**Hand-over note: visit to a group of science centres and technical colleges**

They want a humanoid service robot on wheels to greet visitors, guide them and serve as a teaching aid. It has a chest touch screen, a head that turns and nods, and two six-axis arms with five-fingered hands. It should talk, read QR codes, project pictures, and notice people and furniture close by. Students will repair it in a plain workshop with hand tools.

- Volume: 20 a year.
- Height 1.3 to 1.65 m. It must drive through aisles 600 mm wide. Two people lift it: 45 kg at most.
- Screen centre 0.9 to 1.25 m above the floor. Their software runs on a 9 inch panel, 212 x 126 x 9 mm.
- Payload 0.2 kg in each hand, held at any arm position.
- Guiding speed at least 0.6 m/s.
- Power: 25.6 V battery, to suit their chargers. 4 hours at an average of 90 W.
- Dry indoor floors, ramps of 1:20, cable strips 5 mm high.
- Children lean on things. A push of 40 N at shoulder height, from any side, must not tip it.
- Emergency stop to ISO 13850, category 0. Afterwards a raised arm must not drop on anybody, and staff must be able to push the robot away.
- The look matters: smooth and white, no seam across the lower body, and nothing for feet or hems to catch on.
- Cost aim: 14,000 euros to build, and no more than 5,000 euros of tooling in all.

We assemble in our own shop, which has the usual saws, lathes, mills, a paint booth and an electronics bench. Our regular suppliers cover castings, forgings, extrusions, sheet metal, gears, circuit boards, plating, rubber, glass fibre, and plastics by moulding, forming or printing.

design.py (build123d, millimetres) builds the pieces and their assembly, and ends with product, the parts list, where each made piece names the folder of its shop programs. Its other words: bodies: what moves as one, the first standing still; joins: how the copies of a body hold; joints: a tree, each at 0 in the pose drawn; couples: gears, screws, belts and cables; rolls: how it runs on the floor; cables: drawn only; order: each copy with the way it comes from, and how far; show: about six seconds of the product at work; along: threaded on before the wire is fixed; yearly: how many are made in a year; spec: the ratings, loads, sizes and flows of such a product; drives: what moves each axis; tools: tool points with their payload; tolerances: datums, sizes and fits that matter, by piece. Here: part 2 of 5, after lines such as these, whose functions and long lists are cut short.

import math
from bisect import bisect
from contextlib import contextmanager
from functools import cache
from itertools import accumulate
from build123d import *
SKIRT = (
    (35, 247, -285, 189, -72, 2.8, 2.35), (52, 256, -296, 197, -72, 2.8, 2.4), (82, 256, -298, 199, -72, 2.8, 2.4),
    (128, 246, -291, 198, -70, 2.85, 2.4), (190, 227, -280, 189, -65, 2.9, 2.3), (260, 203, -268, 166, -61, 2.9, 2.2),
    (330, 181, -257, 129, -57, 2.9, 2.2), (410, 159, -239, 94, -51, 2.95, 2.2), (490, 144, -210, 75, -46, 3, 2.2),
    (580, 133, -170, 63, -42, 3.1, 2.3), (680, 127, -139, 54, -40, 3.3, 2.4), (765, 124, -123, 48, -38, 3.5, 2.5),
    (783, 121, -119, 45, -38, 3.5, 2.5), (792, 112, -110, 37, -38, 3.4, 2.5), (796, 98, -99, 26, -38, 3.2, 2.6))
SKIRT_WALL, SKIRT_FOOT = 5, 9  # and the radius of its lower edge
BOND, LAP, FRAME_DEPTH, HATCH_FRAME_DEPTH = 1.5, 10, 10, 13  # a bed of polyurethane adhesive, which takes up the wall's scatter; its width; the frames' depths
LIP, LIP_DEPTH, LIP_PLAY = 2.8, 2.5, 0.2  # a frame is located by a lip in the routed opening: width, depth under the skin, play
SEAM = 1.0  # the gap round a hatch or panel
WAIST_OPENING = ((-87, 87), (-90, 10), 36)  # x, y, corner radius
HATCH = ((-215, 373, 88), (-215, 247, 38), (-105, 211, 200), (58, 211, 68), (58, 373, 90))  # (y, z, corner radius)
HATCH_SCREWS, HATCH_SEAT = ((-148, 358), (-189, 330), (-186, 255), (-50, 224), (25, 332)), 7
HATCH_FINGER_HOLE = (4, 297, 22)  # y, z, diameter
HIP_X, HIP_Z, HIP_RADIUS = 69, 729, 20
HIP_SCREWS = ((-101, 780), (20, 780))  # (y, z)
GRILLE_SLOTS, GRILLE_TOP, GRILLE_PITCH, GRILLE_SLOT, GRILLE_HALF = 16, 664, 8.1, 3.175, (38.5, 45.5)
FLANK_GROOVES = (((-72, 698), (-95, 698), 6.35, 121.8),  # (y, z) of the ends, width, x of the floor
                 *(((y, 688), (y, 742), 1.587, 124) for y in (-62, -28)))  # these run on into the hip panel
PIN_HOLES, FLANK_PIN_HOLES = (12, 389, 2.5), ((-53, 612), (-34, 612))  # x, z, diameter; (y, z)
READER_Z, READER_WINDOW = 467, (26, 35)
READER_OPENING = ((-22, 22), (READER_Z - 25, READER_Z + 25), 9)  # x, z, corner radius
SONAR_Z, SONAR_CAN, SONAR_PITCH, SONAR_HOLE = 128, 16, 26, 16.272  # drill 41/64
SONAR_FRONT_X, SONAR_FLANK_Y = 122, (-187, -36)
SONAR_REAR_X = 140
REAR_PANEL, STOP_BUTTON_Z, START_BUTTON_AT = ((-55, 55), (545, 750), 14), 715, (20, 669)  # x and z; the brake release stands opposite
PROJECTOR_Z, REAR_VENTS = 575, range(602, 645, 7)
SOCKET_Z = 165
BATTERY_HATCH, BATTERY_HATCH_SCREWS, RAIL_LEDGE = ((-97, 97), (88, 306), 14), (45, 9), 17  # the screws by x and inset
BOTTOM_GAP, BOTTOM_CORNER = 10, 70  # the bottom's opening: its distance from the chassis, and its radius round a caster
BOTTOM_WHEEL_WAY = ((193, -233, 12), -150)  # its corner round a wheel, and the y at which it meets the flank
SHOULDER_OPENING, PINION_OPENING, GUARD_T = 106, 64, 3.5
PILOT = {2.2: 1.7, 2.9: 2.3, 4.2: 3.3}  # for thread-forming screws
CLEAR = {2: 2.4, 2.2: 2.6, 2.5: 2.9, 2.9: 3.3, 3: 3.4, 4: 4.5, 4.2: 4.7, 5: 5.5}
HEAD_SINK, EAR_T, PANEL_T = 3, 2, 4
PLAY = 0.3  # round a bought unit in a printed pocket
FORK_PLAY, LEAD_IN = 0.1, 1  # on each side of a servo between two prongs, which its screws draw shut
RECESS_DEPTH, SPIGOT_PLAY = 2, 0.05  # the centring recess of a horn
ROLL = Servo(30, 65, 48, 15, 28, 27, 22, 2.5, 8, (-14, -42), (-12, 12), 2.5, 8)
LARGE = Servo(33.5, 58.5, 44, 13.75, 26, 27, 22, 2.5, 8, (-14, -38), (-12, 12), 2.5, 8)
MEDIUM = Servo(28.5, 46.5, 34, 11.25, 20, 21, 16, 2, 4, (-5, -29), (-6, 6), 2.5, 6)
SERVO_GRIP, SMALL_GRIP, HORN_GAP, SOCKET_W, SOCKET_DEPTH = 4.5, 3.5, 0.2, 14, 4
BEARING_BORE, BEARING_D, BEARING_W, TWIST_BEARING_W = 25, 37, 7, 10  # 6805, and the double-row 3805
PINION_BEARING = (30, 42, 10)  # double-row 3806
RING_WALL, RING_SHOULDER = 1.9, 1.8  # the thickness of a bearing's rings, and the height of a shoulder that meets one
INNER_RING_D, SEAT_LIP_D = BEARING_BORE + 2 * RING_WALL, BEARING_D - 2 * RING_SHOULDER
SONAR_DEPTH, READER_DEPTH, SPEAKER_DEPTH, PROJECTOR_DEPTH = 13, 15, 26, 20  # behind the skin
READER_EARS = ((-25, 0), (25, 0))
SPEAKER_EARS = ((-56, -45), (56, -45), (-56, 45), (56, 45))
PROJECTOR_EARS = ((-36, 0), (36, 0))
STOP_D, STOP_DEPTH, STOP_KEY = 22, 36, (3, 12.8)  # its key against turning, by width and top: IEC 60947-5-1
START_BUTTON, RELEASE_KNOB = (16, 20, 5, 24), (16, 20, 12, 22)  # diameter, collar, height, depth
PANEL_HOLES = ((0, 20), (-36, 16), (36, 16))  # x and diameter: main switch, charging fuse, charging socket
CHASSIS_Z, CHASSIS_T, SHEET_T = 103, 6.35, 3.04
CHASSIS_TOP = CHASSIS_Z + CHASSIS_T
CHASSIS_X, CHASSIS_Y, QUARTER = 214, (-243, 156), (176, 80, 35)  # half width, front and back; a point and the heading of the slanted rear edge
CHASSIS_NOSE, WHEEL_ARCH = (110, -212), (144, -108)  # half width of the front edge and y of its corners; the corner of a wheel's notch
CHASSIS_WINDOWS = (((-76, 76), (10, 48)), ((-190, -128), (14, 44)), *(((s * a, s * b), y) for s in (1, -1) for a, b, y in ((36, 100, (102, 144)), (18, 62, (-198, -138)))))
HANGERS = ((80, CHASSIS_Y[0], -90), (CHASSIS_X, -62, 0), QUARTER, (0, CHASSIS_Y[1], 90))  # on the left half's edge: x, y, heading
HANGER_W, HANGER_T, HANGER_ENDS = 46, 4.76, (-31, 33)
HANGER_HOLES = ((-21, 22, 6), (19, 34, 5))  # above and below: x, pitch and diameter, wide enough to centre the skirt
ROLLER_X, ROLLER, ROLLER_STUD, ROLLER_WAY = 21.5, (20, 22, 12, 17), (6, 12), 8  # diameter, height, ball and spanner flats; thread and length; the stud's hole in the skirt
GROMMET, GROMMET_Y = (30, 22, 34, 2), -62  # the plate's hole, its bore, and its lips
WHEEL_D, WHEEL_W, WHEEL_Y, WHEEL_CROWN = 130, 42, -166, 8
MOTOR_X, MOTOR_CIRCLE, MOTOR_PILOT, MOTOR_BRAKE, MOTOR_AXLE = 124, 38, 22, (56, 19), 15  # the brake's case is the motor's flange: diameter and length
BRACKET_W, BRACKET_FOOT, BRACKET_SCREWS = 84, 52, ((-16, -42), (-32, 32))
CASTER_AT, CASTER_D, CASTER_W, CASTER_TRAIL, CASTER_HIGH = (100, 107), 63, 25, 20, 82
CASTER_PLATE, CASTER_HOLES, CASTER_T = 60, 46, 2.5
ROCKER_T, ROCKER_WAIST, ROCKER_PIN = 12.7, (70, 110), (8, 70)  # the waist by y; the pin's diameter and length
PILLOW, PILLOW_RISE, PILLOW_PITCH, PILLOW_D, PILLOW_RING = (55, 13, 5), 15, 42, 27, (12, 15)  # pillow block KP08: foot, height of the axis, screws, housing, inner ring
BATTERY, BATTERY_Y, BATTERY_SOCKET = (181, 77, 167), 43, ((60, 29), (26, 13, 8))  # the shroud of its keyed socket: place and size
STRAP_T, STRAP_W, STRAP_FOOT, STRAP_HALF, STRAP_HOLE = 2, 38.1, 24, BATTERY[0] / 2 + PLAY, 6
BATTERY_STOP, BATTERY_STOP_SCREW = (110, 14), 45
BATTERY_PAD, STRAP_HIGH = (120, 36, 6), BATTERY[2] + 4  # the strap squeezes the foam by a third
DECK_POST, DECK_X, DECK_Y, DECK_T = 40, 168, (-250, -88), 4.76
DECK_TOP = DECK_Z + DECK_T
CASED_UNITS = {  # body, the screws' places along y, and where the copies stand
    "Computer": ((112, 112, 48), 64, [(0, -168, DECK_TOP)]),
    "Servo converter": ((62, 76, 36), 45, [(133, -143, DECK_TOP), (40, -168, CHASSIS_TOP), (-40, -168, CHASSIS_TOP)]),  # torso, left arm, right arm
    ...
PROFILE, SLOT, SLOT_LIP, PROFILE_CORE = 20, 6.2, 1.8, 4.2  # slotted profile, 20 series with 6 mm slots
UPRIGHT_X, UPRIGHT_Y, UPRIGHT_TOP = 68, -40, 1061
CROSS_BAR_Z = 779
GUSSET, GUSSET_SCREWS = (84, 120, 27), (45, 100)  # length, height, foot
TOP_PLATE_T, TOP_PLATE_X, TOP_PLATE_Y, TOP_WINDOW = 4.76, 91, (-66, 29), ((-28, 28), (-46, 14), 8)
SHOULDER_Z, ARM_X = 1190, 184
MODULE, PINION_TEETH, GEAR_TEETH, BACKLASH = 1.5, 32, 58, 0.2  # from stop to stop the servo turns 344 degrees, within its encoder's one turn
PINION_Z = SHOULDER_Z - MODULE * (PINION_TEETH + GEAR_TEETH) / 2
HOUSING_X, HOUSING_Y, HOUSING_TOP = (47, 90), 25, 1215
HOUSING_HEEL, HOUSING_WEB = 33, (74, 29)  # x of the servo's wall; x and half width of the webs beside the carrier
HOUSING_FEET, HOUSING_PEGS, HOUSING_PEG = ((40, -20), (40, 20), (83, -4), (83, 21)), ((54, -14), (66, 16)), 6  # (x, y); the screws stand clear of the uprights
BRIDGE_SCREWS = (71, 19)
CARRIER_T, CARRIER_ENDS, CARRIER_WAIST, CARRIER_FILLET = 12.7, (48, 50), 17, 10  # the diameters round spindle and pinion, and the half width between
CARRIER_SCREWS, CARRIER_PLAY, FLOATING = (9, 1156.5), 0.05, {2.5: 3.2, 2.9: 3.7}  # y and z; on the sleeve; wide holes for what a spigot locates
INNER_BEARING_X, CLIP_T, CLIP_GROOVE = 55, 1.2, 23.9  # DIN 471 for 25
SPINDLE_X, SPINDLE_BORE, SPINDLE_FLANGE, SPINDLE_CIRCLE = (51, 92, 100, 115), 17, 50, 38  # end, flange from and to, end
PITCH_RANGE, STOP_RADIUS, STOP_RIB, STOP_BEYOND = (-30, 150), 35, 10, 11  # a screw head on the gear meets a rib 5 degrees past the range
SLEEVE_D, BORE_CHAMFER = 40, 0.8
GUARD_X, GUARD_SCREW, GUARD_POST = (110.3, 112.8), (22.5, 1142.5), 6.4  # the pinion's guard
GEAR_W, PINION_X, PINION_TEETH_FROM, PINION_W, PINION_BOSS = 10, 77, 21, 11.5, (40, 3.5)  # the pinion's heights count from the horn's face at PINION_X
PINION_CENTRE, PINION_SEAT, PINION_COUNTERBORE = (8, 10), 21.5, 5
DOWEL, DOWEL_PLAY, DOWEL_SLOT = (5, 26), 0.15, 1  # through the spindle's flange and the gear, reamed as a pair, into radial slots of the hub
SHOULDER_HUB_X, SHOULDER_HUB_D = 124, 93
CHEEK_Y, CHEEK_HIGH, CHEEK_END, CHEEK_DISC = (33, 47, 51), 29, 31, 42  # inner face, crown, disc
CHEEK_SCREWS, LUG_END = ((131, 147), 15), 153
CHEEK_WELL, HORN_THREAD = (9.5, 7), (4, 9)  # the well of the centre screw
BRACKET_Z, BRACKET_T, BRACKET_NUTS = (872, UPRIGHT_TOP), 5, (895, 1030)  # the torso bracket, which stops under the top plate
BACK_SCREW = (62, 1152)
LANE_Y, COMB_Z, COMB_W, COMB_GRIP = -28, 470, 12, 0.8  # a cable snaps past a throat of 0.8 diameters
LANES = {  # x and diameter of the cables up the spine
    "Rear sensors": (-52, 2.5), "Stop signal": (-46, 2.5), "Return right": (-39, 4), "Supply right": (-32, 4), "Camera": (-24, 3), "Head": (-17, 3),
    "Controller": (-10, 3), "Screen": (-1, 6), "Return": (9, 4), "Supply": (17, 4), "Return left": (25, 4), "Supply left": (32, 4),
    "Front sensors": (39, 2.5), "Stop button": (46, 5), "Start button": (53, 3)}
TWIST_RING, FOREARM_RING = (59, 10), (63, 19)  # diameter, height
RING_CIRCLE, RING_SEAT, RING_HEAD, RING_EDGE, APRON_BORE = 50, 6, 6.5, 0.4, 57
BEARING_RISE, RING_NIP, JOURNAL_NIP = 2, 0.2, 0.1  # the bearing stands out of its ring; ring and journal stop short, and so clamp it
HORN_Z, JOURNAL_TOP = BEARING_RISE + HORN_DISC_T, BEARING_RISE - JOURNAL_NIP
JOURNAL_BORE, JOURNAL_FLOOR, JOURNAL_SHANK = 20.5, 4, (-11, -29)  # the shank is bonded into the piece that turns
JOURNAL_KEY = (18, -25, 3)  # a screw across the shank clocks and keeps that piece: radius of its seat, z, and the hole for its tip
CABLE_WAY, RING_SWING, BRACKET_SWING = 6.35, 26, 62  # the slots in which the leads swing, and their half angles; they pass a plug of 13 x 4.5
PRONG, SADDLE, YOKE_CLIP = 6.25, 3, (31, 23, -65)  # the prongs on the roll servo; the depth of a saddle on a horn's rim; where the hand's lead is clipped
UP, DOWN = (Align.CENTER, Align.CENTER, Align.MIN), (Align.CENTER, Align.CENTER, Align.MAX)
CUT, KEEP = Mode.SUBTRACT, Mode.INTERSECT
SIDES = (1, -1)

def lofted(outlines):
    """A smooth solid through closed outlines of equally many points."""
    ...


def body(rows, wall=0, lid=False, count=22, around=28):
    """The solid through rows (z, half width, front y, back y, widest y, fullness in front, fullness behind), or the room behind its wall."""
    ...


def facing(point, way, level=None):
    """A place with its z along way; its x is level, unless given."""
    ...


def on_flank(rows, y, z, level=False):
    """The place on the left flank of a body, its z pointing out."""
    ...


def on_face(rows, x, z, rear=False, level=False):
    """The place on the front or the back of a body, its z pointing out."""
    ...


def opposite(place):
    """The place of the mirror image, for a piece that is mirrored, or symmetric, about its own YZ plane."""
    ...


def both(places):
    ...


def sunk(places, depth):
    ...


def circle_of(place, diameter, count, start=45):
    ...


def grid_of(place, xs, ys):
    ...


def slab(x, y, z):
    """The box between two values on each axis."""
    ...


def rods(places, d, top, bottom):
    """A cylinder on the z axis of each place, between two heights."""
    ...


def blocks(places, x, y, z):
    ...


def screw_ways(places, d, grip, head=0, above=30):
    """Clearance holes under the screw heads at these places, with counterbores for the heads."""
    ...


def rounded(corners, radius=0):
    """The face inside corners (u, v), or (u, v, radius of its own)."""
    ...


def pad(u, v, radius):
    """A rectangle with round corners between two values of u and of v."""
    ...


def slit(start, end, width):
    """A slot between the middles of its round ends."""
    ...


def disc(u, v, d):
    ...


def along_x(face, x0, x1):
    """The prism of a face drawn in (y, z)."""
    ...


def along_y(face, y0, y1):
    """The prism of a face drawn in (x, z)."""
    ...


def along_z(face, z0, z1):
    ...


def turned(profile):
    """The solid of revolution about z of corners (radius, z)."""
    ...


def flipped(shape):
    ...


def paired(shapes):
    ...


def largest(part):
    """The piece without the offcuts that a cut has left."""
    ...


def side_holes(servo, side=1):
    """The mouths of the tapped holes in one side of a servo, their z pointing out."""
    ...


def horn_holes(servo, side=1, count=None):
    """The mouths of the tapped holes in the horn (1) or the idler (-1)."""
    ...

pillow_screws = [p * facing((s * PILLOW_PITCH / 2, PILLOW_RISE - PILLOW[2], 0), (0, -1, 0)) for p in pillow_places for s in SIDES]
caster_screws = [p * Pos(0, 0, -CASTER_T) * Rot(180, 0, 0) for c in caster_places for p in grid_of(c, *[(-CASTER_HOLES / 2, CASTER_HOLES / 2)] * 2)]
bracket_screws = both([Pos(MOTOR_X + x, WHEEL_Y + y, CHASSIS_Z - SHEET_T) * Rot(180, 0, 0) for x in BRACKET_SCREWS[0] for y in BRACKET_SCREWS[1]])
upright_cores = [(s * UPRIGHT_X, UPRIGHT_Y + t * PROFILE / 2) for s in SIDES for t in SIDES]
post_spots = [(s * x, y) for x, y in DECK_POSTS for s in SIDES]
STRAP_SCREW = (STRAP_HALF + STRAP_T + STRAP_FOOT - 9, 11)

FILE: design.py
strap_screws = [Pos(s * STRAP_SCREW[0], BATTERY_Y + t * STRAP_SCREW[1], CHASSIS_TOP + STRAP_T) for s in SIDES for t in SIDES]
battery_stops = [Pos(0, BATTERY_Y + s * ((BATTERY[1] + BATTERY_STOP[1]) / 2 + PLAY), CHASSIS_TOP) for s in SIDES]
battery_stop_screws = [stop * Pos(s * BATTERY_STOP_SCREW, 0, TOP_PLATE_T) for stop in battery_stops for s in SIDES]
gusset_place = Pos(UPRIGHT_X + PROFILE / 2, UPRIGHT_Y, CHASSIS_TOP)
GUSSET_FEET = [(GUSSET[2] - 9, s * (GUSSET[0] / 2 - 9)) for s in SIDES]
GUSSET_HOLES = [(s * PROFILE / 2, z) for s in SIDES for z in GUSSET_SCREWS]
gusset_screws = both([gusset_place * Pos(x, y, SHEET_T) for x, y in GUSSET_FEET])
HANGER_DROP = CHASSIS_Z - SKIRT[0][0]
hanger_places = [Pos(s * x, y, CHASSIS_Z) * Rot(0, 0, 90 + s * (heading - 90)) for x, y, heading in HANGERS for s in SIDES if x or s > 0]
hanger_screws, skirt_screws = ([p * Pos(x, s * pitch / 2, -drop - HANGER_T) * Rot(180, 0, 0) for p in hanger_places for s in SIDES]
                               for (x, pitch, _), drop in zip(HANGER_HOLES, (0, HANGER_DROP)))
roller_places = [p * Pos(ROLLER_X, 0, -HANGER_DROP - HANGER_T) * Rot(180, 0, 0) for p in hanger_places]
deck_screws, chassis_screws = ([Pos(x, y + s * ear, z + EAR_T) for _, ear, spots in CASED_UNITS.values() for x, y, z in spots if z == level for s in SIDES]
                               for level in (DECK_TOP, CHASSIS_TOP))
comb_screws = both([facing((UPRIGHT_X, UPRIGHT_Y + PROFILE + BRACKET_T, COMB_Z), (0, 1, 0))])
housing_screws = both([facing((x, y, UPRIGHT_TOP), (0, 0, -1)) for x, y in HOUSING_FEET])
housing_pegs = both([Pos(x, y, UPRIGHT_TOP + TOP_PLATE_T) for x, y in HOUSING_PEGS])


def plan(places):
    return [(round(p.position.X, 3), round(p.position.Y, 3)) for p in places]


CHASSIS_TAPS = plan(bracket_screws + strap_screws + battery_stop_screws + gusset_screws + hanger_screws)
CHASSIS_HOLES = upright_cores + post_spots
CHASSIS_UNIT_TAPS, DECK_TAPS, ROCKER_TAPS = plan(chassis_screws + pillow_screws), plan(deck_screws), plan(caster_screws)


def flat_plate(outline, thickness, holes, windows=()):
    """A plate on z = 0; holes maps each diameter to its places."""
    with BuildPart() as plate:
        with BuildSketch():
            add(outline)
            for window in windows:
                add(window, mode=CUT)
            for d, spots in holes.items():
                with Locations(*spots):
                    Circle(d / 2, mode=CUT)
        extrude(amount=thickness)
    return plate.part


def symmetric(half):
    """The face inside the corners of its left half."""
    return rounded([*half, *((-x, y, r) for x, y, r in half[::-1])])


def rear_corners(out, radius):
    """The ends of the chassis' slanted rear edge, with all edges moved out by so much; radius is that of the rear corner."""
    (u, v, heading), x, y = QUARTER, CHASSIS_X + out, CHASSIS_Y[1] + out
    c, s = math.cos(math.radians(heading)), math.sin(math.radians(heading))
    reach = u * c + v * s + out
    return [(x, (reach - x * c) / s, 30 + out), ((reach - y * s) / c, y, radius)]


@cache
def make_chassis_plate():
    (nose_x, nose_y), (arch_x, arch_y) = CHASSIS_NOSE, WHEEL_ARCH
    outline = symmetric([(nose_x, CHASSIS_Y[0], 14), (arch_x, nose_y, 14), (arch_x, arch_y, 6), (CHASSIS_X, arch_y, 10), *rear_corners(0, BOTTOM_CORNER - BOTTOM_GAP)])
    return flat_plate(outline, CHASSIS_T, {4: CHASSIS_UNIT_TAPS, 5: CHASSIS_TAPS, CLEAR[5]: CHASSIS_HOLES, GROMMET[0]: [(0, GROMMET_Y)]},
                      [pad(sorted(x), y, 10) for x, y in CHASSIS_WINDOWS])


ROCKER_BORE = (0, ROCKER_WAIST[0], CHASSIS_Z - PILLOW_RISE - CASTER_HIGH)  # the mouth of the pin's hole


def rocker_outline():
    (x, y), half, (front, back) = CASTER_AT, CASTER_PLATE / 2, ROCKER_WAIST
    return symmetric([(PILLOW[0] / 2, front, 20), (x + half, y - half, 6), (x + half, y + half, 6), (x - half, y + half, 6), (x - half - 20, back, 20)])


@cache
def make_rocker():
    """Carries both casters, and shares the load between them; its pin is pressed in, and turns in two pillow blocks."""
    with BuildPart() as rocker:
        add(flat_plate(rocker_outline(), ROCKER_T, {5: ROCKER_TAPS}))
        add(along_y(disc(*ROCKER_BORE[::2], ROCKER_PIN[0]), *ROCKER_WAIST), mode=CUT)
    return rocker.part


@cache
def make_deck():
    back, front = DECK_Y[1], DECK_Y[0]
    outline = rounded([(DECK_X - 65, front), (DECK_X, front + 40), (DECK_X, back), (-DECK_X, back), (-DECK_X, front + 40), (65 - DECK_X, front)], 8)
    return flat_plate(outline, DECK_T, {4: DECK_TAPS, CLEAR[5]: post_spots})


@cache
def make_top_plate():
    return flat_plate(pad((-TOP_PLATE_X, TOP_PLATE_X), TOP_PLATE_Y, 10), TOP_PLATE_T,
                      {CLEAR[5]: upright_cores, 5: plan(housing_screws), HOUSING_PEG + PLAY: plan(housing_pegs)}, [pad(*TOP_WINDOW)])


def bent_strip(corners, thickness):
    """The section of a sheet whose one face runs through these corners, the metal to its right; bends have an inner radius of one thickness."""
    ways = [Vector(b[0] - a[0], b[1] - a[1]).normalized() for a, b in zip(corners, corners[1:])]
    near, far = [], []
    for k, (u, v) in enumerate(corners):
        before, after = ways[max(k - 1, 0)], ways[min(k, len(ways) - 1)]
        turn = round(before.cross(after).Z)
        shift = Vector(before.Y, -before.X) + Vector(after.Y, -after.X) * abs(turn)
        near.append((u, v, thickness * {0: 0, 1: 1, -1: 2}[turn]))
        far.append((u + shift.X * thickness, v + shift.Y * thickness, thickness * {0: 0, 1: 2, -1: 1}[turn]))
    return rounded(near + far[::-1])


MOTOR_DROP, BRACKET_LEG = CHASSIS_Z - WHEEL_D / 2, 28


@cache
def make_motor_bracket():
    """About the wheel's axis x; the motor's flange stands on its outer face, and the foot lies under the chassis."""
    with BuildPart() as bracket:
        add(along_y(bent_strip([(0, -BRACKET_LEG), (0, MOTOR_DROP - SHEET_T), (-BRACKET_FOOT, MOTOR_DROP - SHEET_T)], SHEET_T), -BRACKET_W / 2,
                    BRACKET_W / 2))
        face = facing((0, 0, 0), (1, 0, 0))
        add(rods([face], MOTOR_PILOT + PLAY, 4, -1) + rods(circle_of(face, MOTOR_CIRCLE, 4), CLEAR[5], 4, -1), mode=CUT)
        add(rods(grid_of(Pos(0, 0, MOTOR_DROP), *BRACKET_SCREWS), CLEAR[5], 1, -SHEET_T - 1), mode=CUT)
    return bracket.part


def gusset_outline(low):
    length, height, _ = GUSSET
    return rounded([(-length / 2, low), (length / 2, low), (length / 2, 20), (PROFILE, height, 5), (-PROFILE, height, 5), (-length / 2, 20)])


@cache
def make_gusset():
    length, height, foot = GUSSET
    with BuildPart() as gusset:
        add(along_y(bent_strip([(foot, 0), (0, 0), (0, height)], SHEET_T), -length / 2, length / 2))
        add(along_x(gusset_outline(-1), -1, 40), mode=KEEP)
        add(rods([facing((0, y, z), (1, 0, 0)) for y, z in GUSSET_HOLES] + [Pos(x, y) for x, y in GUSSET_FEET], CLEAR[5], 4, -1), mode=CUT)
    return gusset.part


@cache
def make_battery_strap():
    half, high, end = STRAP_HALF, STRAP_HIGH, STRAP_HALF + STRAP_T + STRAP_FOOT
    with BuildPart() as strap:
        add(along_y(bent_strip([(end, 0), (half, 0), (half, high), (-half, high), (-half, 0), (-end, 0)], STRAP_T), -STRAP_W / 2, STRAP_W / 2))
        add(rods([Pos(s * STRAP_SCREW[0], t * STRAP_SCREW[1]) for s in SIDES for t in SIDES], STRAP_HOLE, 3, -1), mode=CUT)
    return strap.part


@cache
def make_battery_stop():
    length, width = BATTERY_STOP
    return flat_plate(pad((-length / 2, length / 2), (-width / 2, width / 2), 3), TOP_PLATE_T,
                      {CLEAR[5]: [(s * BATTERY_STOP_SCREW, 0) for s in SIDES]})


@cache
def make_skirt_hanger():
    """From under the chassis' edge down to the skirt's bottom flange; its foot carries a ball roller against tipping."""
    inner, outer = HANGER_ENDS
    with BuildPart() as hanger:
        add(along_y(bent_strip([(inner, 0), (HANGER_T, 0), (HANGER_T, -HANGER_DROP), (outer, -HANGER_DROP)], HANGER_T), -HANGER_W / 2, HANGER_W / 2))
        for x, pitch, d in HANGER_HOLES:
            add(rods([Pos(x, s * pitch / 2) for s in SIDES], d, 1, -CHASSIS_Z), mode=CUT)
        add(rods([Pos(ROLLER_X, 0)], ROLLER_STUD[0], 0, -CHASSIS_Z), mode=CUT)
    return hanger.part


def profile_outline(cells):
    """The corners of a slotted profile of so many cells along y."""
    lip, half = PROFILE / 2 - SLOT_LIP, PROFILE / 2
    slot = [(half, -SLOT / 2), (lip, -SLOT / 2), (lip, -5.5), (6.6, -5.5), (3.9, -2.8), (3.9, 2.8), (6.6, 5.5), (lip, 5.5), (lip, SLOT / 2),
            (half, SLOT / 2)]
    middles, reach = [PROFILE * (k - (cells - 1) / 2) for k in range(cells)], half * (cells - 1)
    right = [(half - 0.6, -reach - half), (half, 0.6 - reach - half), *((u, v + y) for y in middles for u, v in slot), (half, reach + half - 0.6),
             (half - 0.6, reach + half), *((-v, u + reach) for u, v in slot)]
    return right + [(-u, -v) for u, v in right], middles


PROFILE_VOID = [(-2.6, -6), (2.6, -6), (7.8, -1.6), (7.8, 1.6), (2.6, 6), (-2.6, 6), (-7.8, 1.6), (-7.8, -1.6)]
TAP_DEPTH = 14
UPRIGHT_L, CROSS_BAR_L = UPRIGHT_TOP - CHASSIS_TOP, 2 * UPRIGHT_X - PROFILE


@cache
def make_profile(cells, length):
    """Along z from 0, tapped M5 at both ends."""
    outline, middles = profile_outline(cells)
    with BuildPart() as profile:
        with BuildSketch():
            add(rounded(outline))
            if cells > 1:
                add(rounded(PROFILE_VOID), mode=CUT)
            with Locations(*[(0, y) for y in middles]):
                Circle(PROFILE_CORE / 2, mode=CUT)
        extrude(amount=length)
        with Locations(*[(0, y, z) for y in middles for z in (0, length)]):
            Cylinder(2.5, 2 * TAP_DEPTH, mode=CUT)
    return profile.part


@cache
def make_upright():
    with BuildPart() as upright:
        add(make_profile(2, UPRIGHT_L))
        add(along_x(disc(-PROFILE / 2, CROSS_BAR_Z - CHASSIS_TOP, CLEAR[5]), -11, 11), mode=CUT)
    return upright.part


@cache
def make_cable_comb():
    """Takes the weight of the cables off their plugs."""
    # Each cable hangs on it by a tie, which is not drawn
    half, back = UPRIGHT_X + PROFILE / 2, UPRIGHT_Y + PROFILE
    with BuildPart() as comb:
        add(along_y(pad((-half, half), (COMB_Z - COMB_W / 2, COMB_Z + COMB_W / 2), 3), back, back + BRACKET_T))
        add(slab((-56.5, 56.5), (LANE_Y - 4, back), (COMB_Z - COMB_W / 2, COMB_Z + COMB_W / 2)))
        for x, d in LANES.values():
            add([along_z(disc(x, LANE_Y, d), 0, 2 * COMB_Z), slab((x - COMB_GRIP * d / 2, x + COMB_GRIP * d / 2), (-50, LANE_Y), (0, 2 * COMB_Z))], mode=CUT)
        add(screw_ways(comb_screws, CLEAR[5], BRACKET_T), mode=CUT)
    return comb.part


def make_cross_bar():
    return make_profile(1, CROSS_BAR_L)


def make_deck_post():
    return make_profile(1, DECK_POST)


# ---------------------------------------------------------------- Skirt: one hollow moulding, routed open, with printed frames bonded inside

sonar_places = both([on_face(SKIRT, SONAR_FRONT_X, SONAR_Z), *(on_flank(SKIRT, y, SONAR_Z) for y in SONAR_FLANK_Y),
                     on_face(SKIRT, SONAR_REAR_X, SONAR_Z, rear=True)])
hatch_spots = [on_flank(SKIRT, y, z) for y, z in HATCH_SCREWS]
battery_hatch_spots = [both([on_face(SKIRT, BATTERY_HATCH_SCREWS[0], z + s * BATTERY_HATCH_SCREWS[1], rear=True)]) for z, s in zip(BATTERY_HATCH[1], SIDES)]
hip_screws = [facing((HIP_X + 5, y, z), (1, 0, 0)) for y, z in HIP_SCREWS]
reader_place = on_face(SKIRT, 0, READER_Z) * Pos(0, 0, -READER_DEPTH)
speaker_place = on_face(SKIRT, 0, GRILLE_TOP - GRILLE_PITCH * (GRILLE_SLOTS - 1) / 2) * Pos(0, 0, -SPEAKER_DEPTH)
projector_place = on_face(SKIRT, 0, PROJECTOR_Z, rear=True, level=True) * Pos(0, 0, -PROJECTOR_DEPTH)
stop_place, start_place = (on_face(SKIRT, x, z, rear=True) * Pos(0, 0, -6) for x, z in ((0, STOP_BUTTON_Z), START_BUTTON_AT))
release_place = opposite(start_place)
socket_place = on_face(SKIRT, 0, SOCKET_Z, rear=True, level=True) * Pos(0, 0, -13)
OVER = (-400, 400)
SKIRT_HOLES = [  # place and diameter: the sensors' cans and the crystal between them, the hangers' M4 inserts and studs, the pin holes in front and flanks
    *((place * Pos(x, 0), d) for place in sonar_places for x, d in ((-SONAR_PITCH / 2, SONAR_HOLE), (0, 6), (SONAR_PITCH / 2, SONAR_HOLE))),
    *((place, 5) for place in sunk(skirt_screws, HANGER_T)), *((place, ROLLER_WAY) for place in sunk(roller_places, HANGER_T)),
    *((place, PIN_HOLES[2]) for place in both([on_face(SKIRT, *PIN_HOLES[:2]), *(on_flank(SKIRT, y, z) for y, z in FLANK_PIN_HOLES)]))]
GRILLE = [(GRILLE_HALF[0] + (GRILLE_HALF[1] - GRILLE_HALF[0]) * k / (GRILLE_SLOTS - 1), GRILLE_TOP - k * GRILLE_PITCH) for k in range(GRILLE_SLOTS)]  # x of the ends, z


def ear_screws(place, ears):
    """Screws that go through the ears of a unit from behind."""
    return [place * Pos(x, y, -EAR_T) * Rot(180, 0, 0) for x, y in ears]


def ear_pilots(place, ears):
    return rods(ear_screws(place, ears), PILOT[2.9], 0, -EAR_T - 8.5)


def skirt_body():
    return body(SKIRT)


@cache
def skirt_room(depth=SKIRT_WALL):
    """All that lies so deep under the skin."""
    skin, low, high = max(skirt_body().faces(), key=lambda face: face.area), SKIRT[0][0] + depth, SKIRT[-1][0] - depth
    levels = [0, 0.02, 0.04, *(k / 24 for k in range(2, 22)), 0.9, 0.93, 0.95, 0.97, 0.985, 1]  # closer where the skin turns in
    outlines = [[skin.position_at(k / 28, v) - skin.normal_at(k / 28, v) * depth for k in range(28)] for v in levels]
    for k, z in ((0, low - 0.5 * depth), (-1, high + 0.1 * depth)):
        outlines[k] = [Vector(p.X, p.Y, z) for p in outlines[k]]
    return lofted(outlines) & slab(OVER, OVER, (low, high))


def widened(face, by):
    return Face(face.outer_wire().offset_2d(by)) if by else face


def hatch_prism(gap):
    return along_x(widened(rounded(HATCH), gap), 110, 300)


def hip_outline(gap):
    return rounded([(HIP_X - gap, HIP_Z - gap, HIP_RADIUS + gap), (150, HIP_Z - gap), (150, 820), (HIP_X - gap, 820)])


def window_prism(window, gap, y):
    return along_y(widened(pad(*window), gap), *y)


def battery_prism(gap):
    return window_prism(BATTERY_HATCH, gap, (90, 250))


def waist_prism(gap):
    return along_z(widened(pad(*WAIST_OPENING), gap), 760, 850)


def lip(prism, edge):
    """It stands in a routed opening, whose outline is prism(edge), under the rebate of the hatch."""
    return (skirt_room(LIP_DEPTH) & prism(edge - LIP_PLAY)) - prism(edge - LIP_PLAY - LIP)


def rebate(prism):
    return (skirt_room(LIP_DEPTH - PLAY) & prism(SEAM)) - prism(SEAM / 2 - LIP_PLAY - LIP - PLAY)


def skirt_openings():
    """The prisms that are routed out of the moulding."""
    hips = {end: along_y(hip_outline(SEAM / 2), *y) for end, y in (("front", (-200, SKIRT[-1][4])), ("rear", (SKIRT[-1][4], 150)))}
    bottom = symmetric([(WHEEL_ARCH[0], CHASSIS_Y[0] - BOTTOM_GAP, 30), BOTTOM_WHEEL_WAY[0], (CHASSIS_X + BOTTOM_GAP, BOTTOM_WHEEL_WAY[1], 60),
                        *rear_corners(BOTTOM_GAP, BOTTOM_CORNER)])
    return {"bottom": along_z(bottom, 20, SKIRT[0][0] + SKIRT_WALL + 1), "waist": along_z(pad(*WAIST_OPENING), 780, 850),
            "left hatch": hatch_prism(SEAM / 2), "right hatch": flipped(hatch_prism(SEAM / 2)),
            **{f"left hip, {end}": hip for end, hip in hips.items()}, **{f"right hip, {end}": flipped(hip) for end, hip in hips.items()},
            "code reader": window_prism(READER_OPENING, 0, (-300, -150)), "rear panel": window_prism(REAR_PANEL, 0, (10, 150)),
            "battery hatch": battery_prism(SEAM / 2)}


@cache
def skirt_moulding():
    """Its outside and its room, with the lower edge rounded."""
    return [solid.fillet(radius, solid.faces().sort_by(Axis.Z)[0].edges())
            for solid, radius in ((skirt_body(), SKIRT_FOOT), (skirt_room(), SKIRT_FOOT - SKIRT_WALL))]


def flank_grooves():
    return [along_x(slit(start, end, width), floor, 140) for start, end, width, floor in FLANK_GROOVES]


@cache
def make_skirt():
    outside, room = skirt_moulding()
    with BuildPart() as skirt:
        add(outside)
        add(room, mode=CUT)
        add([*skirt_openings().values(), *(along_y(slit((-x, z), (x, z), GRILLE_SLOT), -220, -110) for x, z in GRILLE),
             *paired(flank_grooves()), *(rods([place], d, 5, -SKIRT_WALL - 3)[0] for place, d in SKIRT_HOLES)], mode=CUT)
    return skirt.part


@cache
def make_side_hatch_left():
    y, z, d = HATCH_FINGER_HOLE
    with BuildPart() as hatch:
        add(skirt_body() & hatch_prism(-SEAM / 2))
        add(skirt_room(PANEL_T).cut(*rods(hatch_spots, 10, 3, -HATCH_SEAT)), mode=CUT)
        add(rebate(hatch_prism), mode=CUT)
        add(screw_ways(sunk(hatch_spots, HEAD_SINK), CLEAR[2.9], HATCH_SEAT, 6.2, 8) + rods([on_flank(SKIRT, y, z)], d, 5, -10), mode=CUT)
    return hatch.part


@cache
def make_hatch_frame_left():
    """Bedded behind the rim of the opening, with its hatch screwed on and laid flush until the adhesive has set."""
    with BuildPart() as frame:
        add(skirt_room(SKIRT_WALL + BOND) & hatch_prism(LAP))
        add(lip(hatch_prism, SEAM / 2))
        add(skirt_room(HATCH_FRAME_DEPTH).cut(*rods(hatch_spots, 12, 0, -18)), mode=CUT)
        add(hatch_prism(-7).cut(*rods(hatch_spots, 12, 0, -18), *rods(hatch_spots, 30, 0, -HATCH_FRAME_DEPTH - 4)), mode=CUT)
        add(rods(hatch_spots, 11, 0, -HATCH_SEAT) + rods(hatch_spots, PILOT[2.9], 0, -19), mode=CUT)
    return largest(frame.part)


@cache
def make_hip_panel_left():
    scoops = [along_x(pad((y - 7, y + 7), (z - 5, z + 30), 3), HIP_X + 5, 150) for y, z in HIP_SCREWS]
    with BuildPart() as panel:
        add(skirt_body() & along_y(hip_outline(-SEAM / 2), -200, 150))
        add(skirt_room(PANEL_T).cut(*blocks(hip_screws, (-10, 10), (-8, 25), (-9, 60))), mode=CUT)
        add([waist_prism(0), *scoops, *flank_grooves(), *screw_ways(hip_screws, CLEAR[2.9], 6)], mode=CUT)
    return panel.part


def waist_rib(k):
    """Bedded inside the skirt's rim, its lip in the waist's opening; the hip panels are screwed to its ends."""
    (y, z), half = HIP_SCREWS[k], HIP_X + SEAM / 2
    region = slab((-half, half), (y + 22 * SIDES[k], y - 40 * SIDES[k]), (z - 11, 800))
    with BuildPart() as rib:
        add(skirt_room(SKIRT_WALL + BOND) & region)
        add(lip(waist_prism, 0) & region)
        add([waist_prism(-LIP_PLAY - LIP), *rods(both([hip_screws[k]]), PILOT[2.9], 0, -17)], mode=CUT)
    return rib.part


@cache
def make_front_waist_rib():
    return waist_rib(0)


@cache
def make_rear_waist_rib():
    return waist_rib(1)


@cache
def make_reader_surround():
    """Fills its opening from inside, which locates it, and carries the code reader."""
    (width, height), front = READER_WINDOW, READER_DEPTH + 1
    mouth = [pad((-width / 2 - w, width / 2 + w), (-height / 2 - w, height / 2 + w), 3 + w) for w in (0, 3)]
    with BuildPart() as surround:
        add(window_prism(READER_OPENING, -LIP_PLAY, (-300, -150)) & (reader_place * slab((-40, 40), (-50, 50), (0, front))))
        add(skirt_room(SKIRT_WALL + BOND) & (reader_place * along_z(pad((-32, 32), (-37, 37), 6), 0, front)))
        flare = Solid.make_loft([Pos(0, 0, z) * face.outer_wire() for z, face in zip((front - 4, front), mouth)])
        add([reader_place * along_z(mouth[0], -1, front), reader_place * flare], mode=CUT)
        add(ear_pilots(reader_place, READER_EARS), mode=CUT)
    return surround.part


@cache
def make_speaker_frame():
    """Two rails bedded beside the grille, and the baffle between them; a foot at each end keeps the bed's thickness."""
    with BuildPart() as frame:
        add(skirt_room(SKIRT_WALL + BOND) & (speaker_place * along_z(pad((-63, 63), (-56, 56), 4), 0, 40)))
        add([skirt_room(SKIRT_WALL + LIP_PLAY) & foot for foot in rods([speaker_place * Pos(x, y) for x, y in SPEAKER_EARS], 10, 40, 1)])
        add([speaker_place * slab((-50, 50), (-60, 60), (7, 40)), *rods([speaker_place], 84, 8, -1), *ear_pilots(speaker_place, SPEAKER_EARS)],
            mode=CUT)
    return frame.part

@cache
def make_rear_panel():
    """Bedded in from inside, flush with the skin: stop and start buttons, brake release, projector and the vents by which warm air leaves."""
    buttons = ((stop_place, STOP_D, 42), (start_place, START_BUTTON[0], 26), (release_place, RELEASE_KNOB[0], 26))  # with the diameter of the well in which each stands
    bosses = [*rods([projector_place * Pos(x, y) for x, y in PROJECTOR_EARS], 9, 30, 0), *(rods([at], well + 6, 10, -PANEL_T)[0] for at, _, well in buttons)]
    key = STOP_KEY[0] / 2 + LIP_PLAY
    with BuildPart() as panel:
        add(skirt_body() & window_prism(REAR_PANEL, -LIP_PLAY, (10, 150)))
        add(skirt_room(SKIRT_WALL + BOND) & window_prism(REAR_PANEL, LAP, (10, 150)))
        add(skirt_room(FRAME_DEPTH).cut(*bosses), mode=CUT)
        for at, d, well in buttons:  # the nuts stand free on the back, for a spanner
            add(rods([at], well, 10, 0) + rods([at], well + 8, -PANEL_T, -15) + rods([at], d + 0.4, 1, -5), mode=CUT)
        add(stop_place * slab((-key, key), (0, STOP_KEY[1] + LIP_PLAY), (-5, 1)), mode=CUT)
        add(rods([projector_place], 24, 40, 0) + ear_pilots(projector_place, PROJECTOR_EARS), mode=CUT)
        add([along_y(pad((-35, 35), (z, z + 3), 1.2), 20, 100) for z in REAR_VENTS], mode=CUT)
    return panel.part


@cache
def make_battery_hatch():
    """The battery slides out through its opening. Main switch, charging fuse and charging socket are sunk below its skin."""
    spots = [spot for pair in battery_hatch_spots for spot in pair]
    with BuildPart() as hatch:
        add(skirt_body() & battery_prism(-SEAM / 2))
        add(skirt_room(PANEL_T).cut(*rods(spots, 10, 3, -HATCH_SEAT), *blocks([socket_place], (-57, 57), (-25, 25), (-PANEL_T, 50))), mode=CUT)
        add(rebate(battery_prism), mode=CUT)
        add([socket_place * along_z(pad((-54, 54), (-22, 22), 8), 0, 60), *screw_ways(sunk(spots, HEAD_SINK), CLEAR[2.9], HATCH_SEAT, 6.2, 8),
             *(rods([socket_place * Pos(x, 0)], d + 0.4, 1, -5)[0] for x, d in PANEL_HOLES)], mode=CUT)
    return hatch.part


def hatch_rail(k):
    """Bedded behind the lower or the upper edge of the opening, its lip in both corners; the battery hatch seats on its bosses."""
    edge, spots, half = BATTERY_HATCH[1][k], battery_hatch_spots[k], BATTERY_HATCH[0][1] + LAP
    region = slab((-half, half), (60, 250), (edge - SIDES[k] * LAP, edge + SIDES[k] * RAIL_LEDGE))
    with BuildPart() as rail:
        add(skirt_room(SKIRT_WALL + BOND) & region)
        add(lip(battery_prism, SEAM / 2) & region)
        add(skirt_room(HATCH_FRAME_DEPTH).cut(*rods(spots, 12, 0, -18)), mode=CUT)
        add(rods(spots, 11, 0, -HATCH_SEAT) + rods(spots, PILOT[2.9], 0, -19), mode=CUT)
    return largest(rail.part)


@cache
def make_hatch_sill():
    return hatch_rail(0)


@cache
def make_hatch_lintel():
    return hatch_rail(1)


# ---------------------------------------------------------------- Shoulder drive


def servo_screws(place, servo, side=1, grip=SERVO_GRIP):
    """The heads of the screws through a wall into one side of a servo."""
    return [place * hole * Pos(0, 0, grip) for hole in side_holes(servo, side)]


def horn_screws(place, servo, side=1, grip=SERVO_GRIP, count=None):
    return [place * hole * Pos(0, 0, grip) for hole in horn_holes(servo, side, count)]


def servo_room(place, servo, side=1, ahead=0, behind=0, faces=PLAY):
    """The pocket of a servo, which bears on the side that is screwed."""
    return place * slab((side * servo.width / 2, -side * (servo.width / 2 + PLAY)), (-servo.tail - PLAY - behind, servo.nose + PLAY + ahead),
                        (-servo.height / 2 - faces, servo.height / 2 + faces))


def servo_fork(place, servo, mouth, behind):
    """The gap between two prongs that are both screwed to a servo; it flares where they end, at mouth along the servo's y."""
    w = servo.width / 2 + FORK_PLAY
    half = [(w, -servo.tail - behind), (w, mouth - 2 * LEAD_IN), (w + LEAD_IN, mouth), (w + LEAD_IN, mouth + 1)]
    return place * along_z(rounded([*half, *((-x, y) for x, y in half[::-1])]), -servo.height / 2 - PLAY, servo.height / 2 + PLAY)


def saddle(place, servo, side, width, reach):
    """A half-round seat on the inside of a strap, for the rim of horn (1) or idler (-1); it lies toward the place's +y."""
    return place * along_z(pad((-width / 2, width / 2), (0, reach), 0) - disc(0, 0, servo.horn + PLAY), *(side * z for z in (servo.face - SADDLE + 0.6, servo.face + 1)))


shoulder_axis = facing((0, 0, SHOULDER_Z), (1, 0, 0))
pitch_servo = facing((PINION_X - LARGE.face, 0, PINION_Z), (1, 0, 0))
pinion_place = facing((PINION_X, 0, PINION_Z), (1, 0, 0))
bridge_screws = both([Pos(BRIDGE_SCREWS[0], s * BRIDGE_SCREWS[1], HOUSING_TOP + 6) for s in SIDES])
carrier_place = shoulder_axis * Pos(0, 0, HOUSING_X[1] - CARRIER_T)
carrier_screws = [facing((HOUSING_X[1], s * CARRIER_SCREWS[0], CARRIER_SCREWS[1]), (1, 0, 0)) for s in SIDES]
back_screws = both([facing((BACK_SCREW[0], HOUSING_Y + 5, BACK_SCREW[1]), (0, 1, 0))])
hub_screws = circle_of(facing((SHOULDER_HUB_X - 5, 0, 0), (1, 0, 0)), SPINDLE_CIRCLE, 4)
cheek_screws = [facing((x, -CHEEK_Y[0] - 8, s * CHEEK_SCREWS[1]), (0, -1, 0)) for x in CHEEK_SCREWS[0] for s in SIDES]
guard_screws = [facing((GUARD_X[1], s * GUARD_SCREW[0], GUARD_SCREW[1]), (1, 0, 0)) for s in SIDES]
TURNED_OVER = Rot(180, 0, 0)
roll_servo = facing((0, 0, 0), (0, -1, 0))
centre_screw = roll_servo * Pos(0, 0, CHEEK_Y[2] - CHEEK_WELL[1])
SPINDLE_TAPS = plan(circle_of(Location(), SPINDLE_CIRCLE, 4))
DOWEL_HOLES = plan(circle_of(Location(), SPINDLE_CIRCLE, 2, 0))
GEAR_STOP, CENTRES = (0, -STOP_RADIUS), SHOULDER_Z - PINION_Z
CARRIER_HOLES = [(s * CARRIER_SCREWS[0], CARRIER_SCREWS[1] - SHOULDER_Z) for s in SIDES]
PINION_HOLES = plan(circle_of(Location(), LARGE.circle, 4))


def gear_opening(inward):
    """The figure of eight round shoulder gear and pinion, in (y, z)."""
    waist = PINION_OPENING / 2 - 3 - inward
    eight = (disc(0, SHOULDER_Z, SHOULDER_OPENING - 2 * inward) + disc(0, PINION_Z - 3, PINION_OPENING - 2 * inward)
             + pad((-waist, waist), (PINION_Z, SHOULDER_Z), 0))
    return eight.faces()[0]


def carrier_outline(gap=0):
    """About the spindle's axis, the pinion toward -y."""
    with BuildSketch(mode=Mode.PRIVATE) as outline:
        add([disc(0, y, d + 2 * gap) for y, d in zip((0, -CENTRES), CARRIER_ENDS)])
        Rectangle(2 * (CARRIER_WAIST + gap), CENTRES, align=(Align.CENTER, Align.MAX))
        fillet([v for v in outline.vertices() if abs(abs(v.X) - CARRIER_WAIST - gap) < 0.01], CARRIER_FILLET - gap)
    return outline.face()


@cache
def make_shoulder_housing_left():
    """Carries the pitch servo, the spindle's bearing sleeve and the pinion's carrier; its rim lines the torso's opening."""
    (inner, outer), (web_x, web_y), foot = HOUSING_X, HOUSING_WEB, UPRIGHT_TOP + TOP_PLATE_T
    floor, servo_top = outer - CARRIER_T, PINION_Z + LARGE.nose + 5
    with BuildPart() as housing:
        add(slab(HOUSING_X, (-HOUSING_Y, HOUSING_Y), (foot, HOUSING_TOP)))
        add([slab((HOUSING_HEEL, inner), (-HOUSING_Y, HOUSING_Y), (foot, servo_top)), slab((web_x, outer), (-web_y, web_y), (PINION_Z - PINION_OPENING / 2 - 3, HOUSING_TOP))])
        add([peg * turned([(0, 1), (HOUSING_PEG / 2, 1), (HOUSING_PEG / 2, -3), (HOUSING_PEG / 2 - 1, -4), (0, -4)]) for peg in housing_pegs[:2]])
        add((along_x(gear_opening(PLAY), outer - 3, 140) & torso_body()) - along_x(gear_opening(PLAY + GUARD_T), outer, 141))
        rib = pad((STOP_RADIUS - STOP_RIB / 2, STOP_RADIUS + STOP_RIB / 2), (outer - 1, SPINDLE_X[2] - 1), 0)
        free = 360 - PITCH_RANGE[1] + PITCH_RANGE[0] - 2 * STOP_BEYOND
        add(shoulder_axis * Rot(0, 0, STOP_BEYOND - PITCH_RANGE[0] - 90) * Solid.revolve(Plane.XZ * rib, free, Axis.Z))
        add(rods(guard_screws, GUARD_POST, GUARD_X[0] - GUARD_X[1], outer - 1 - GUARD_X[1]))
        r = (SLEEVE_D + PLAY) / 2
        add(shoulder_axis * turned([(0, 40), (r - 1, 40), (r - 1, INNER_BEARING_X), (r, INNER_BEARING_X), (r, floor - 0.6), (r + 1, floor + 0.4),
                                    (0, floor + 0.4)]), mode=CUT)
        add([carrier_place * along_z(carrier_outline(2 * PLAY), 0, CARRIER_T + 1), slab((floor, outer - 3), (-18, 18), (SHOULDER_Z, HOUSING_TOP))], mode=CUT)
        add([servo_room(pitch_servo, LARGE, faces=floor - PINION_X + LARGE.face - LARGE.height / 2),
             along_x(pad((-13, 13), (servo_top, SHOULDER_Z - 26), 4), inner - 1, floor - 13), *rods([pinion_place], PINION_BEARING[0] + 6, 2, -1.5)], mode=CUT)
        add(screw_ways(servo_screws(pitch_servo, LARGE), FLOATING[2.5], SERVO_GRIP, 5.6), mode=CUT)
        add(rods(housing_screws[:4], PILOT[4.2], 0, -17.5) + rods(bridge_screws[:2], PILOT[4.2], 0, -18) + rods(back_screws[:1], PILOT[2.9], 0, -15)
            + rods(guard_screws, PILOT[2.2], 0, -11) + rods(carrier_screws, PILOT[2.9], -CARRIER_T, -23.5), mode=CUT)
    return housing.part


@cache
def make_pinion_carrier():
    """Holds the pinion's bearing at the gears' centre distance from the sleeve, both bores cut in one set-up."""
    _, d, width = PINION_BEARING
    with BuildPart() as carrier:
        extrude(carrier_outline(), amount=CARRIER_T, dir=(0, 0, 1))
        with Locations((0, 0, CARRIER_T)):
            Hole((SLEEVE_D + CARRIER_PLAY) / 2)
        with Locations((0, -CENTRES, CARRIER_T)):
            CounterBoreHole(d / 2 - RING_SHOULDER, d / 2, width)
        with Locations(*[(x, y, CARRIER_T) for x, y in CARRIER_HOLES]):
            Hole(FLOATING[2.9] / 2)
    return carrier.part


def seat_outline(depth=BEARING_W):
    """(radius, depth) of the seat of a 6805 or a 3805, from its mouth to the bore."""
    r = BEARING_D / 2
    return [(r + 0.4, 0), (r, 0.4), (r, depth), (SEAT_LIP_D / 2, depth)]


SLEEVE_L = HOUSING_X[1] - INNER_BEARING_X


@cache
def make_bearing_sleeve():
    """Both seats in one turned piece, which is bonded into the printed housing."""
    r = SLEEVE_D / 2
    with BuildPart() as sleeve:
        with BuildSketch(Plane.XZ):
            Polygon((r, 0), (r, SLEEVE_L), *((u, SLEEVE_L - z) for u, z in seat_outline()), *seat_outline()[::-1], align=None)
        revolve(axis=Axis.Z)
    return sleeve.part


@cache
def make_pinion_guard():
    """Lies round the pinion's boss and keeps fingers out of the mesh."""
    with BuildPart() as guard:
        add(along_x(gear_opening(2 * PLAY + GUARD_T), *GUARD_X))
        add([along_x(disc(0, SHOULDER_Z, SHOULDER_HUB_D + 2), 100, 120), along_x(disc(0, PINION_Z, PINION_BOSS[0] + 1.4), 100, 120),
             slab((100, 120), (-60, 60), (GUARD_SCREW[1] + 4.5, 1300)), slab((100, 120), (-12, 12), (PINION_Z, SHOULDER_Z))], mode=CUT)
        add(screw_ways(guard_screws, CLEAR[2.2], 3), mode=CUT)
    return guard.part


def spindle_outline():
    """(radius, z) from the inner end to the outer one, z being the robot's x; the seats take 6805 bearings."""
    start, flange, face, end = SPINDLE_X
    r, groove, ring = BEARING_BORE / 2, CLIP_GROOVE / 2, INNER_RING_D / 2 - 0.2
    return [(r - 0.5, start), (r, start + 0.5), (r, INNER_BEARING_X - CLIP_T - 0.3), (groove, INNER_BEARING_X - CLIP_T - 0.3),
            (groove, INNER_BEARING_X), (r, INNER_BEARING_X), (r, HOUSING_X[1]), (ring, HOUSING_X[1]), (ring, flange),
            (SPINDLE_FLANGE / 2, flange), (SPINDLE_FLANGE / 2, face), (r - 0.03, face), (r - 0.03, end - 0.5), (r - 0.53, end)]


@cache
def make_spindle():
    """Hollow for the arm's cable."""
    with BuildPart() as spindle:
        with BuildSketch(Plane.XZ):
            r, start, end = SPINDLE_BORE / 2, SPINDLE_X[0], SPINDLE_X[3]
            Polygon((r, start + BORE_CHAMFER), (r + BORE_CHAMFER, start), *spindle_outline(), (r + BORE_CHAMFER, end), (r, end - BORE_CHAMFER), align=None)
        revolve(axis=Axis.Z)
        with Locations(*[(x, y, SPINDLE_X[1]) for x, y in SPINDLE_TAPS]):
            Cylinder(2, 8, align=UP, mode=CUT)
        with Locations(*[(x, y, SPINDLE_X[1]) for x, y in DOWEL_HOLES]):
            Cylinder(DOWEL[0] / 2, 8, align=UP, mode=CUT)
    return spindle.part


def gear_outline(teeth):
    """Involute teeth of 20 degrees; one stands on +x."""
    pitch = MODULE * teeth / 2
    base, root, tip = pitch * math.cos(math.radians(20)), pitch - 1.25 * MODULE, pitch + MODULE
    involute = lambda r: math.tan(a := math.acos(min(base / r, 1))) - a
    half = lambda r: (math.pi * MODULE - BACKLASH) / (4 * pitch) + involute(pitch) - involute(r)
    at = lambda r, a: Vector(r * math.cos(a), r * math.sin(a))
    edges, step, radii = [], 2 * math.pi / teeth, (root, pitch - 0.2 * MODULE, tip)
    for k in range(teeth):
        rise, fall = [at(r, k * step - half(r)) for r in radii], [at(r, k * step + half(r)) for r in radii[::-1]]
        edges += [Edge.make_three_point_arc(*rise), Edge.make_line(rise[-1], fall[0]), Edge.make_three_point_arc(*fall),
                  Edge.make_line(fall[-1], at(root, (k + 1) * step - half(root)))]
    return Face(Wire(edges))


@cache
def make_shoulder_gear():
    with BuildPart() as gear:
        extrude(gear_outline(GEAR_TEETH), amount=GEAR_W, dir=(0, 0, 1))
        Cylinder(BEARING_BORE / 2, 40, mode=CUT)
        with Locations(*SPINDLE_TAPS):
            Cylinder(CLEAR[4] / 2, 40, mode=CUT)
        with Locations(*DOWEL_HOLES):
            Cylinder(DOWEL[0] / 2, 40, mode=CUT)
        with Locations(GEAR_STOP):
            Cylinder(2, 40, mode=CUT)
    return gear.part


def spigot_outline(servo, horn_z, way):
    """(radius, z) of the end that enters a horn's recess, along +z or -z."""
    r, end = (servo.recess - SPIGOT_PLAY) / 2, horn_z + way * (RECESS_DEPTH - 0.2)
    return [(r - 0.4, end), (r, end - way * 0.4)]


def pinion_hub():
    """(radius, z) from the spigot up to the teeth; the seat takes a 3806."""
    r, shoulder, spigot = PINION_BEARING[0] / 2, HOUSING_X[1] - PINION_X, spigot_outline(LARGE, 0, -1)
    return [*spigot, (spigot[1][0], 0), (r - 0.5, 0), (r, 0.5), (r, shoulder), (r + RING_SHOULDER, shoulder), (r + RING_SHOULDER, PINION_TEETH_FROM)]


PINION_TOP = PINION_TEETH_FROM + PINION_W + PINION_BOSS[1]


@cache
def make_pinion():
    """It runs in a bearing of its own, and the servo only turns it."""
    with BuildPart() as pinion:
        with BuildSketch(Plane.XZ):
            Polygon((0, PINION_TEETH_FROM), (0, pinion_hub()[0][1]), *pinion_hub(), align=None)
        revolve(axis=Axis.Z)
        extrude(Plane.XY.offset(PINION_TEETH_FROM) * gear_outline(PINION_TEETH), amount=PINION_W, dir=(0, 0, 1))
        with Locations((0, 0, PINION_TOP)):
            Cylinder(PINION_BOSS[0] / 2, PINION_BOSS[1], align=DOWN)
            Hole(PINION_CENTRE[0] / 2, PINION_CENTRE[1])
        add(screw_ways([Pos(x, y, PINION_SEAT) for x, y in PINION_HOLES], CLEAR[2.5], PINION_SEAT, PINION_COUNTERBORE), mode=CUT)
    return pinion.part


@cache
def make_shoulder_hub():
    """About the pitch axis x: the white ring, and two lugs for the cheeks."""
    start, inner = SPINDLE_X[2] + GEAR_W, CHEEK_Y[0]
    with BuildPart() as hub:
        add(along_x(disc(0, 0, SHOULDER_HUB_D), start, SHOULDER_HUB_X))
        flare = [(SHOULDER_HUB_X - 1, -33), (SHOULDER_HUB_X + 2, -33), (SHOULDER_HUB_X + 9, -CHEEK_HIGH + 2), (LUG_END, -21, 4)]
        for s in SIDES:
            lug = along_y(rounded(flare + [(x, -z, *r) for x, z, *r in flare[::-1]]), s * (inner - 8), s * inner)
            add(lug & along_x(disc(0, 0, SHOULDER_HUB_D - 1), 100, 200))
        add([along_x(disc(0, 0, BEARING_BORE + 0.2), 100, SPINDLE_X[3] + 0.5), along_x(disc(0, 0, SPINDLE_BORE + 1), 100, 130)], mode=CUT)
        add(screw_ways(hub_screws, CLEAR[4], 10, 7.8, 6), mode=CUT)
        add([along_x(slit((y - DOWEL_SLOT / 2, z), (y + DOWEL_SLOT / 2, z), DOWEL[0] + DOWEL_PLAY), 100, SPINDLE_X[1] + DOWEL[1] + 1) for y, z in DOWEL_HOLES], mode=CUT)
        add(rods(cheek_screws + [TURNED_OVER * s for s in cheek_screws], 4, -7, -17), mode=CUT)  # heat-set inserts M3
    return hub.part


@cache
def make_cheek():
    inner, crown, top = CHEEK_Y
    axis = Pos(ARM_X, 0, 0) * roll_servo
    with BuildPart() as cheek:
        add(along_y(pad((SHOULDER_HUB_X, ARM_X), (-CHEEK_HIGH, CHEEK_HIGH), 0), -crown - 1, -inner))
        add(along_y(disc(ARM_X, 0, 2 * CHEEK_END), -crown - 1, -inner))
        add(along_x(disc(8, 0, 2 * (crown + 8)), 100, 250), mode=KEEP)
        rim, lip_z = (ROLL.horn + PLAY) / 2, ROLL.face - RECESS_DEPTH  # its boss reaches over the horn's rim
        add(axis * turned([(0, ROLL.face), (rim, ROLL.face), (rim, lip_z + 0.5), (rim + 0.5, lip_z), (rim + 2.5, lip_z), (rim + 2.5, inner + 1),
                           (CHEEK_DISC / 2, inner + 1), (CHEEK_DISC / 2, top, 1.5), (0, top)]))
        add(screw_ways(horn_screws(axis, ROLL), CLEAR[2.5], SERVO_GRIP, 5.4) + screw_ways([Pos(ARM_X, 0, 0) * centre_screw], CLEAR[4], top, CHEEK_WELL[0]), mode=CUT)
        add(screw_ways(cheek_screws, CLEAR[3], 8, 6), mode=CUT)
    return cheek.part


# ---------------------------------------------------------------- Twist joint: one design for upper arms, forearms and neck
# Its origin is the face between the servo's holder (+z) and the bearing ring (-z); the servo's body points to +x.
# A double-row bearing, clamped on both rings, takes the limb's moment. The journal's spigot centres it on the horn, and only then is the ring screwed tight.

twist_servo = facing((0, 0, HORN_Z + MEDIUM.face), (0, 0, -1), (0, -1, 0))
twist_side_screws = servo_screws(twist_servo, MEDIUM, -1)
twist_horn_screws = horn_screws(twist_servo, MEDIUM, grip=HORN_Z - JOURNAL_TOP + JOURNAL_FLOOR)
ring_screws = circle_of(facing((0, 0, -RING_SEAT), (0, 0, -1)), RING_CIRCLE, 4)
key_screw = facing((-JOURNAL_KEY[0], 0, JOURNAL_KEY[1]), (-1, 0, 0))
CABLE_RADIUS, RING_SEAT_DEPTH, HOLDER_HIGH = RING_CIRCLE / 2 - 0.5, TWIST_BEARING_W - BEARING_RISE, HORN_Z + 2 * MEDIUM.face + 1


def holder_cuts(place):
    """What a holder loses for the servo, the horn disc, the bearing and the screws."""
    room = slab((-MEDIUM.nose - PLAY, MEDIUM.tail + PLAY), (-MEDIUM.width / 2 - PLAY, MEDIUM.width / 2), (-1, HOLDER_HIGH))
    face, rim, shoulder = FOREARM_RING[0] / 2 + 0.5, BEARING_D / 2 + 0.5, SEAT_LIP_D / 2 - 0.2
    seat = turned([(0, -1), (face, -1), (face, RING_NIP), (rim, RING_NIP), (rim, BEARING_RISE), (shoulder, BEARING_RISE), (shoulder, HORN_Z + 1), (0, HORN_Z + 1)])
    tools = [room, seat, *screw_ways(twist_side_screws, CLEAR[2.5], SERVO_GRIP, 5.2), *rods(ring_screws, PILOT[2.9], 0, -17.5)]
    return [place * tool for tool in tools]


def journal_seat(place):
    """What the piece that turns loses for the journal's shank, for the screw across it and for the driver of the horn's screws."""
    (top, low), r = JOURNAL_SHANK, (BEARING_BORE + PLAY) / 2
    bore = turned([(0, top + 1), (r + 0.5, top + 1), (r + 0.5, top), (r, top - 0.5), (r, low - 0.5), (JOURNAL_BORE / 2, low - 0.5), (JOURNAL_BORE / 2, low - 6),
                   (0, low - 6)])
    return [place * tool for tool in (bore, *rods([key_screw], PILOT[2.9], 0, -8), *rods([key_screw], 6, 20, 0))]


def journal_outline():
    """(radius, z) from the spigot down; the seat takes a 3805."""
    r, flange, (top, low), spigot = BEARING_BORE / 2, INNER_RING_D / 2 - 0.2, JOURNAL_SHANK, spigot_outline(MEDIUM, HORN_Z, 1)
    return [*spigot, (spigot[1][0], JOURNAL_TOP), (r - 0.5, JOURNAL_TOP), (r, JOURNAL_TOP - 0.5), (r, -RING_SEAT_DEPTH), (flange, -RING_SEAT_DEPTH),
            (flange, top), (r, top), (r, low + 0.5), (r - 0.5, low)]


@cache
def make_twist_journal():
    with BuildPart() as journal:
        with BuildSketch(Plane.XZ):
            Polygon((0, journal_outline()[0][1]), *journal_outline(), (0, JOURNAL_SHANK[1]), align=None)
        revolve(axis=Axis.Z)
        add(rods([Location()], JOURNAL_BORE, JOURNAL_TOP - JOURNAL_FLOOR, JOURNAL_SHANK[1]) + screw_ways(twist_horn_screws, CLEAR[2], JOURNAL_FLOOR), mode=CUT)
        add(rods([key_screw], JOURNAL_KEY[2], 0, -2 * JOURNAL_KEY[0]), mode=CUT)
    return journal.part


def arc_slot(middle, angle, width):
    """The face of a slot about the joint's axis, by the direction of its middle and its half angle."""
    with BuildSketch(mode=Mode.PRIVATE) as outline:
        SlotArc(Edge.make_circle(CABLE_RADIUS, start_angle=middle - angle, end_angle=middle + angle), width)
    return outline.face()


def cable_swing(angle, top, bottom):
    return along_z(arc_slot(180, angle, CABLE_WAY), bottom, top)


def swing_mouth(face):
    """The edges of the cable's slot in a face."""
    return min(face.inner_wires(), key=lambda wire: wire.bounding_box().min.X).edges()
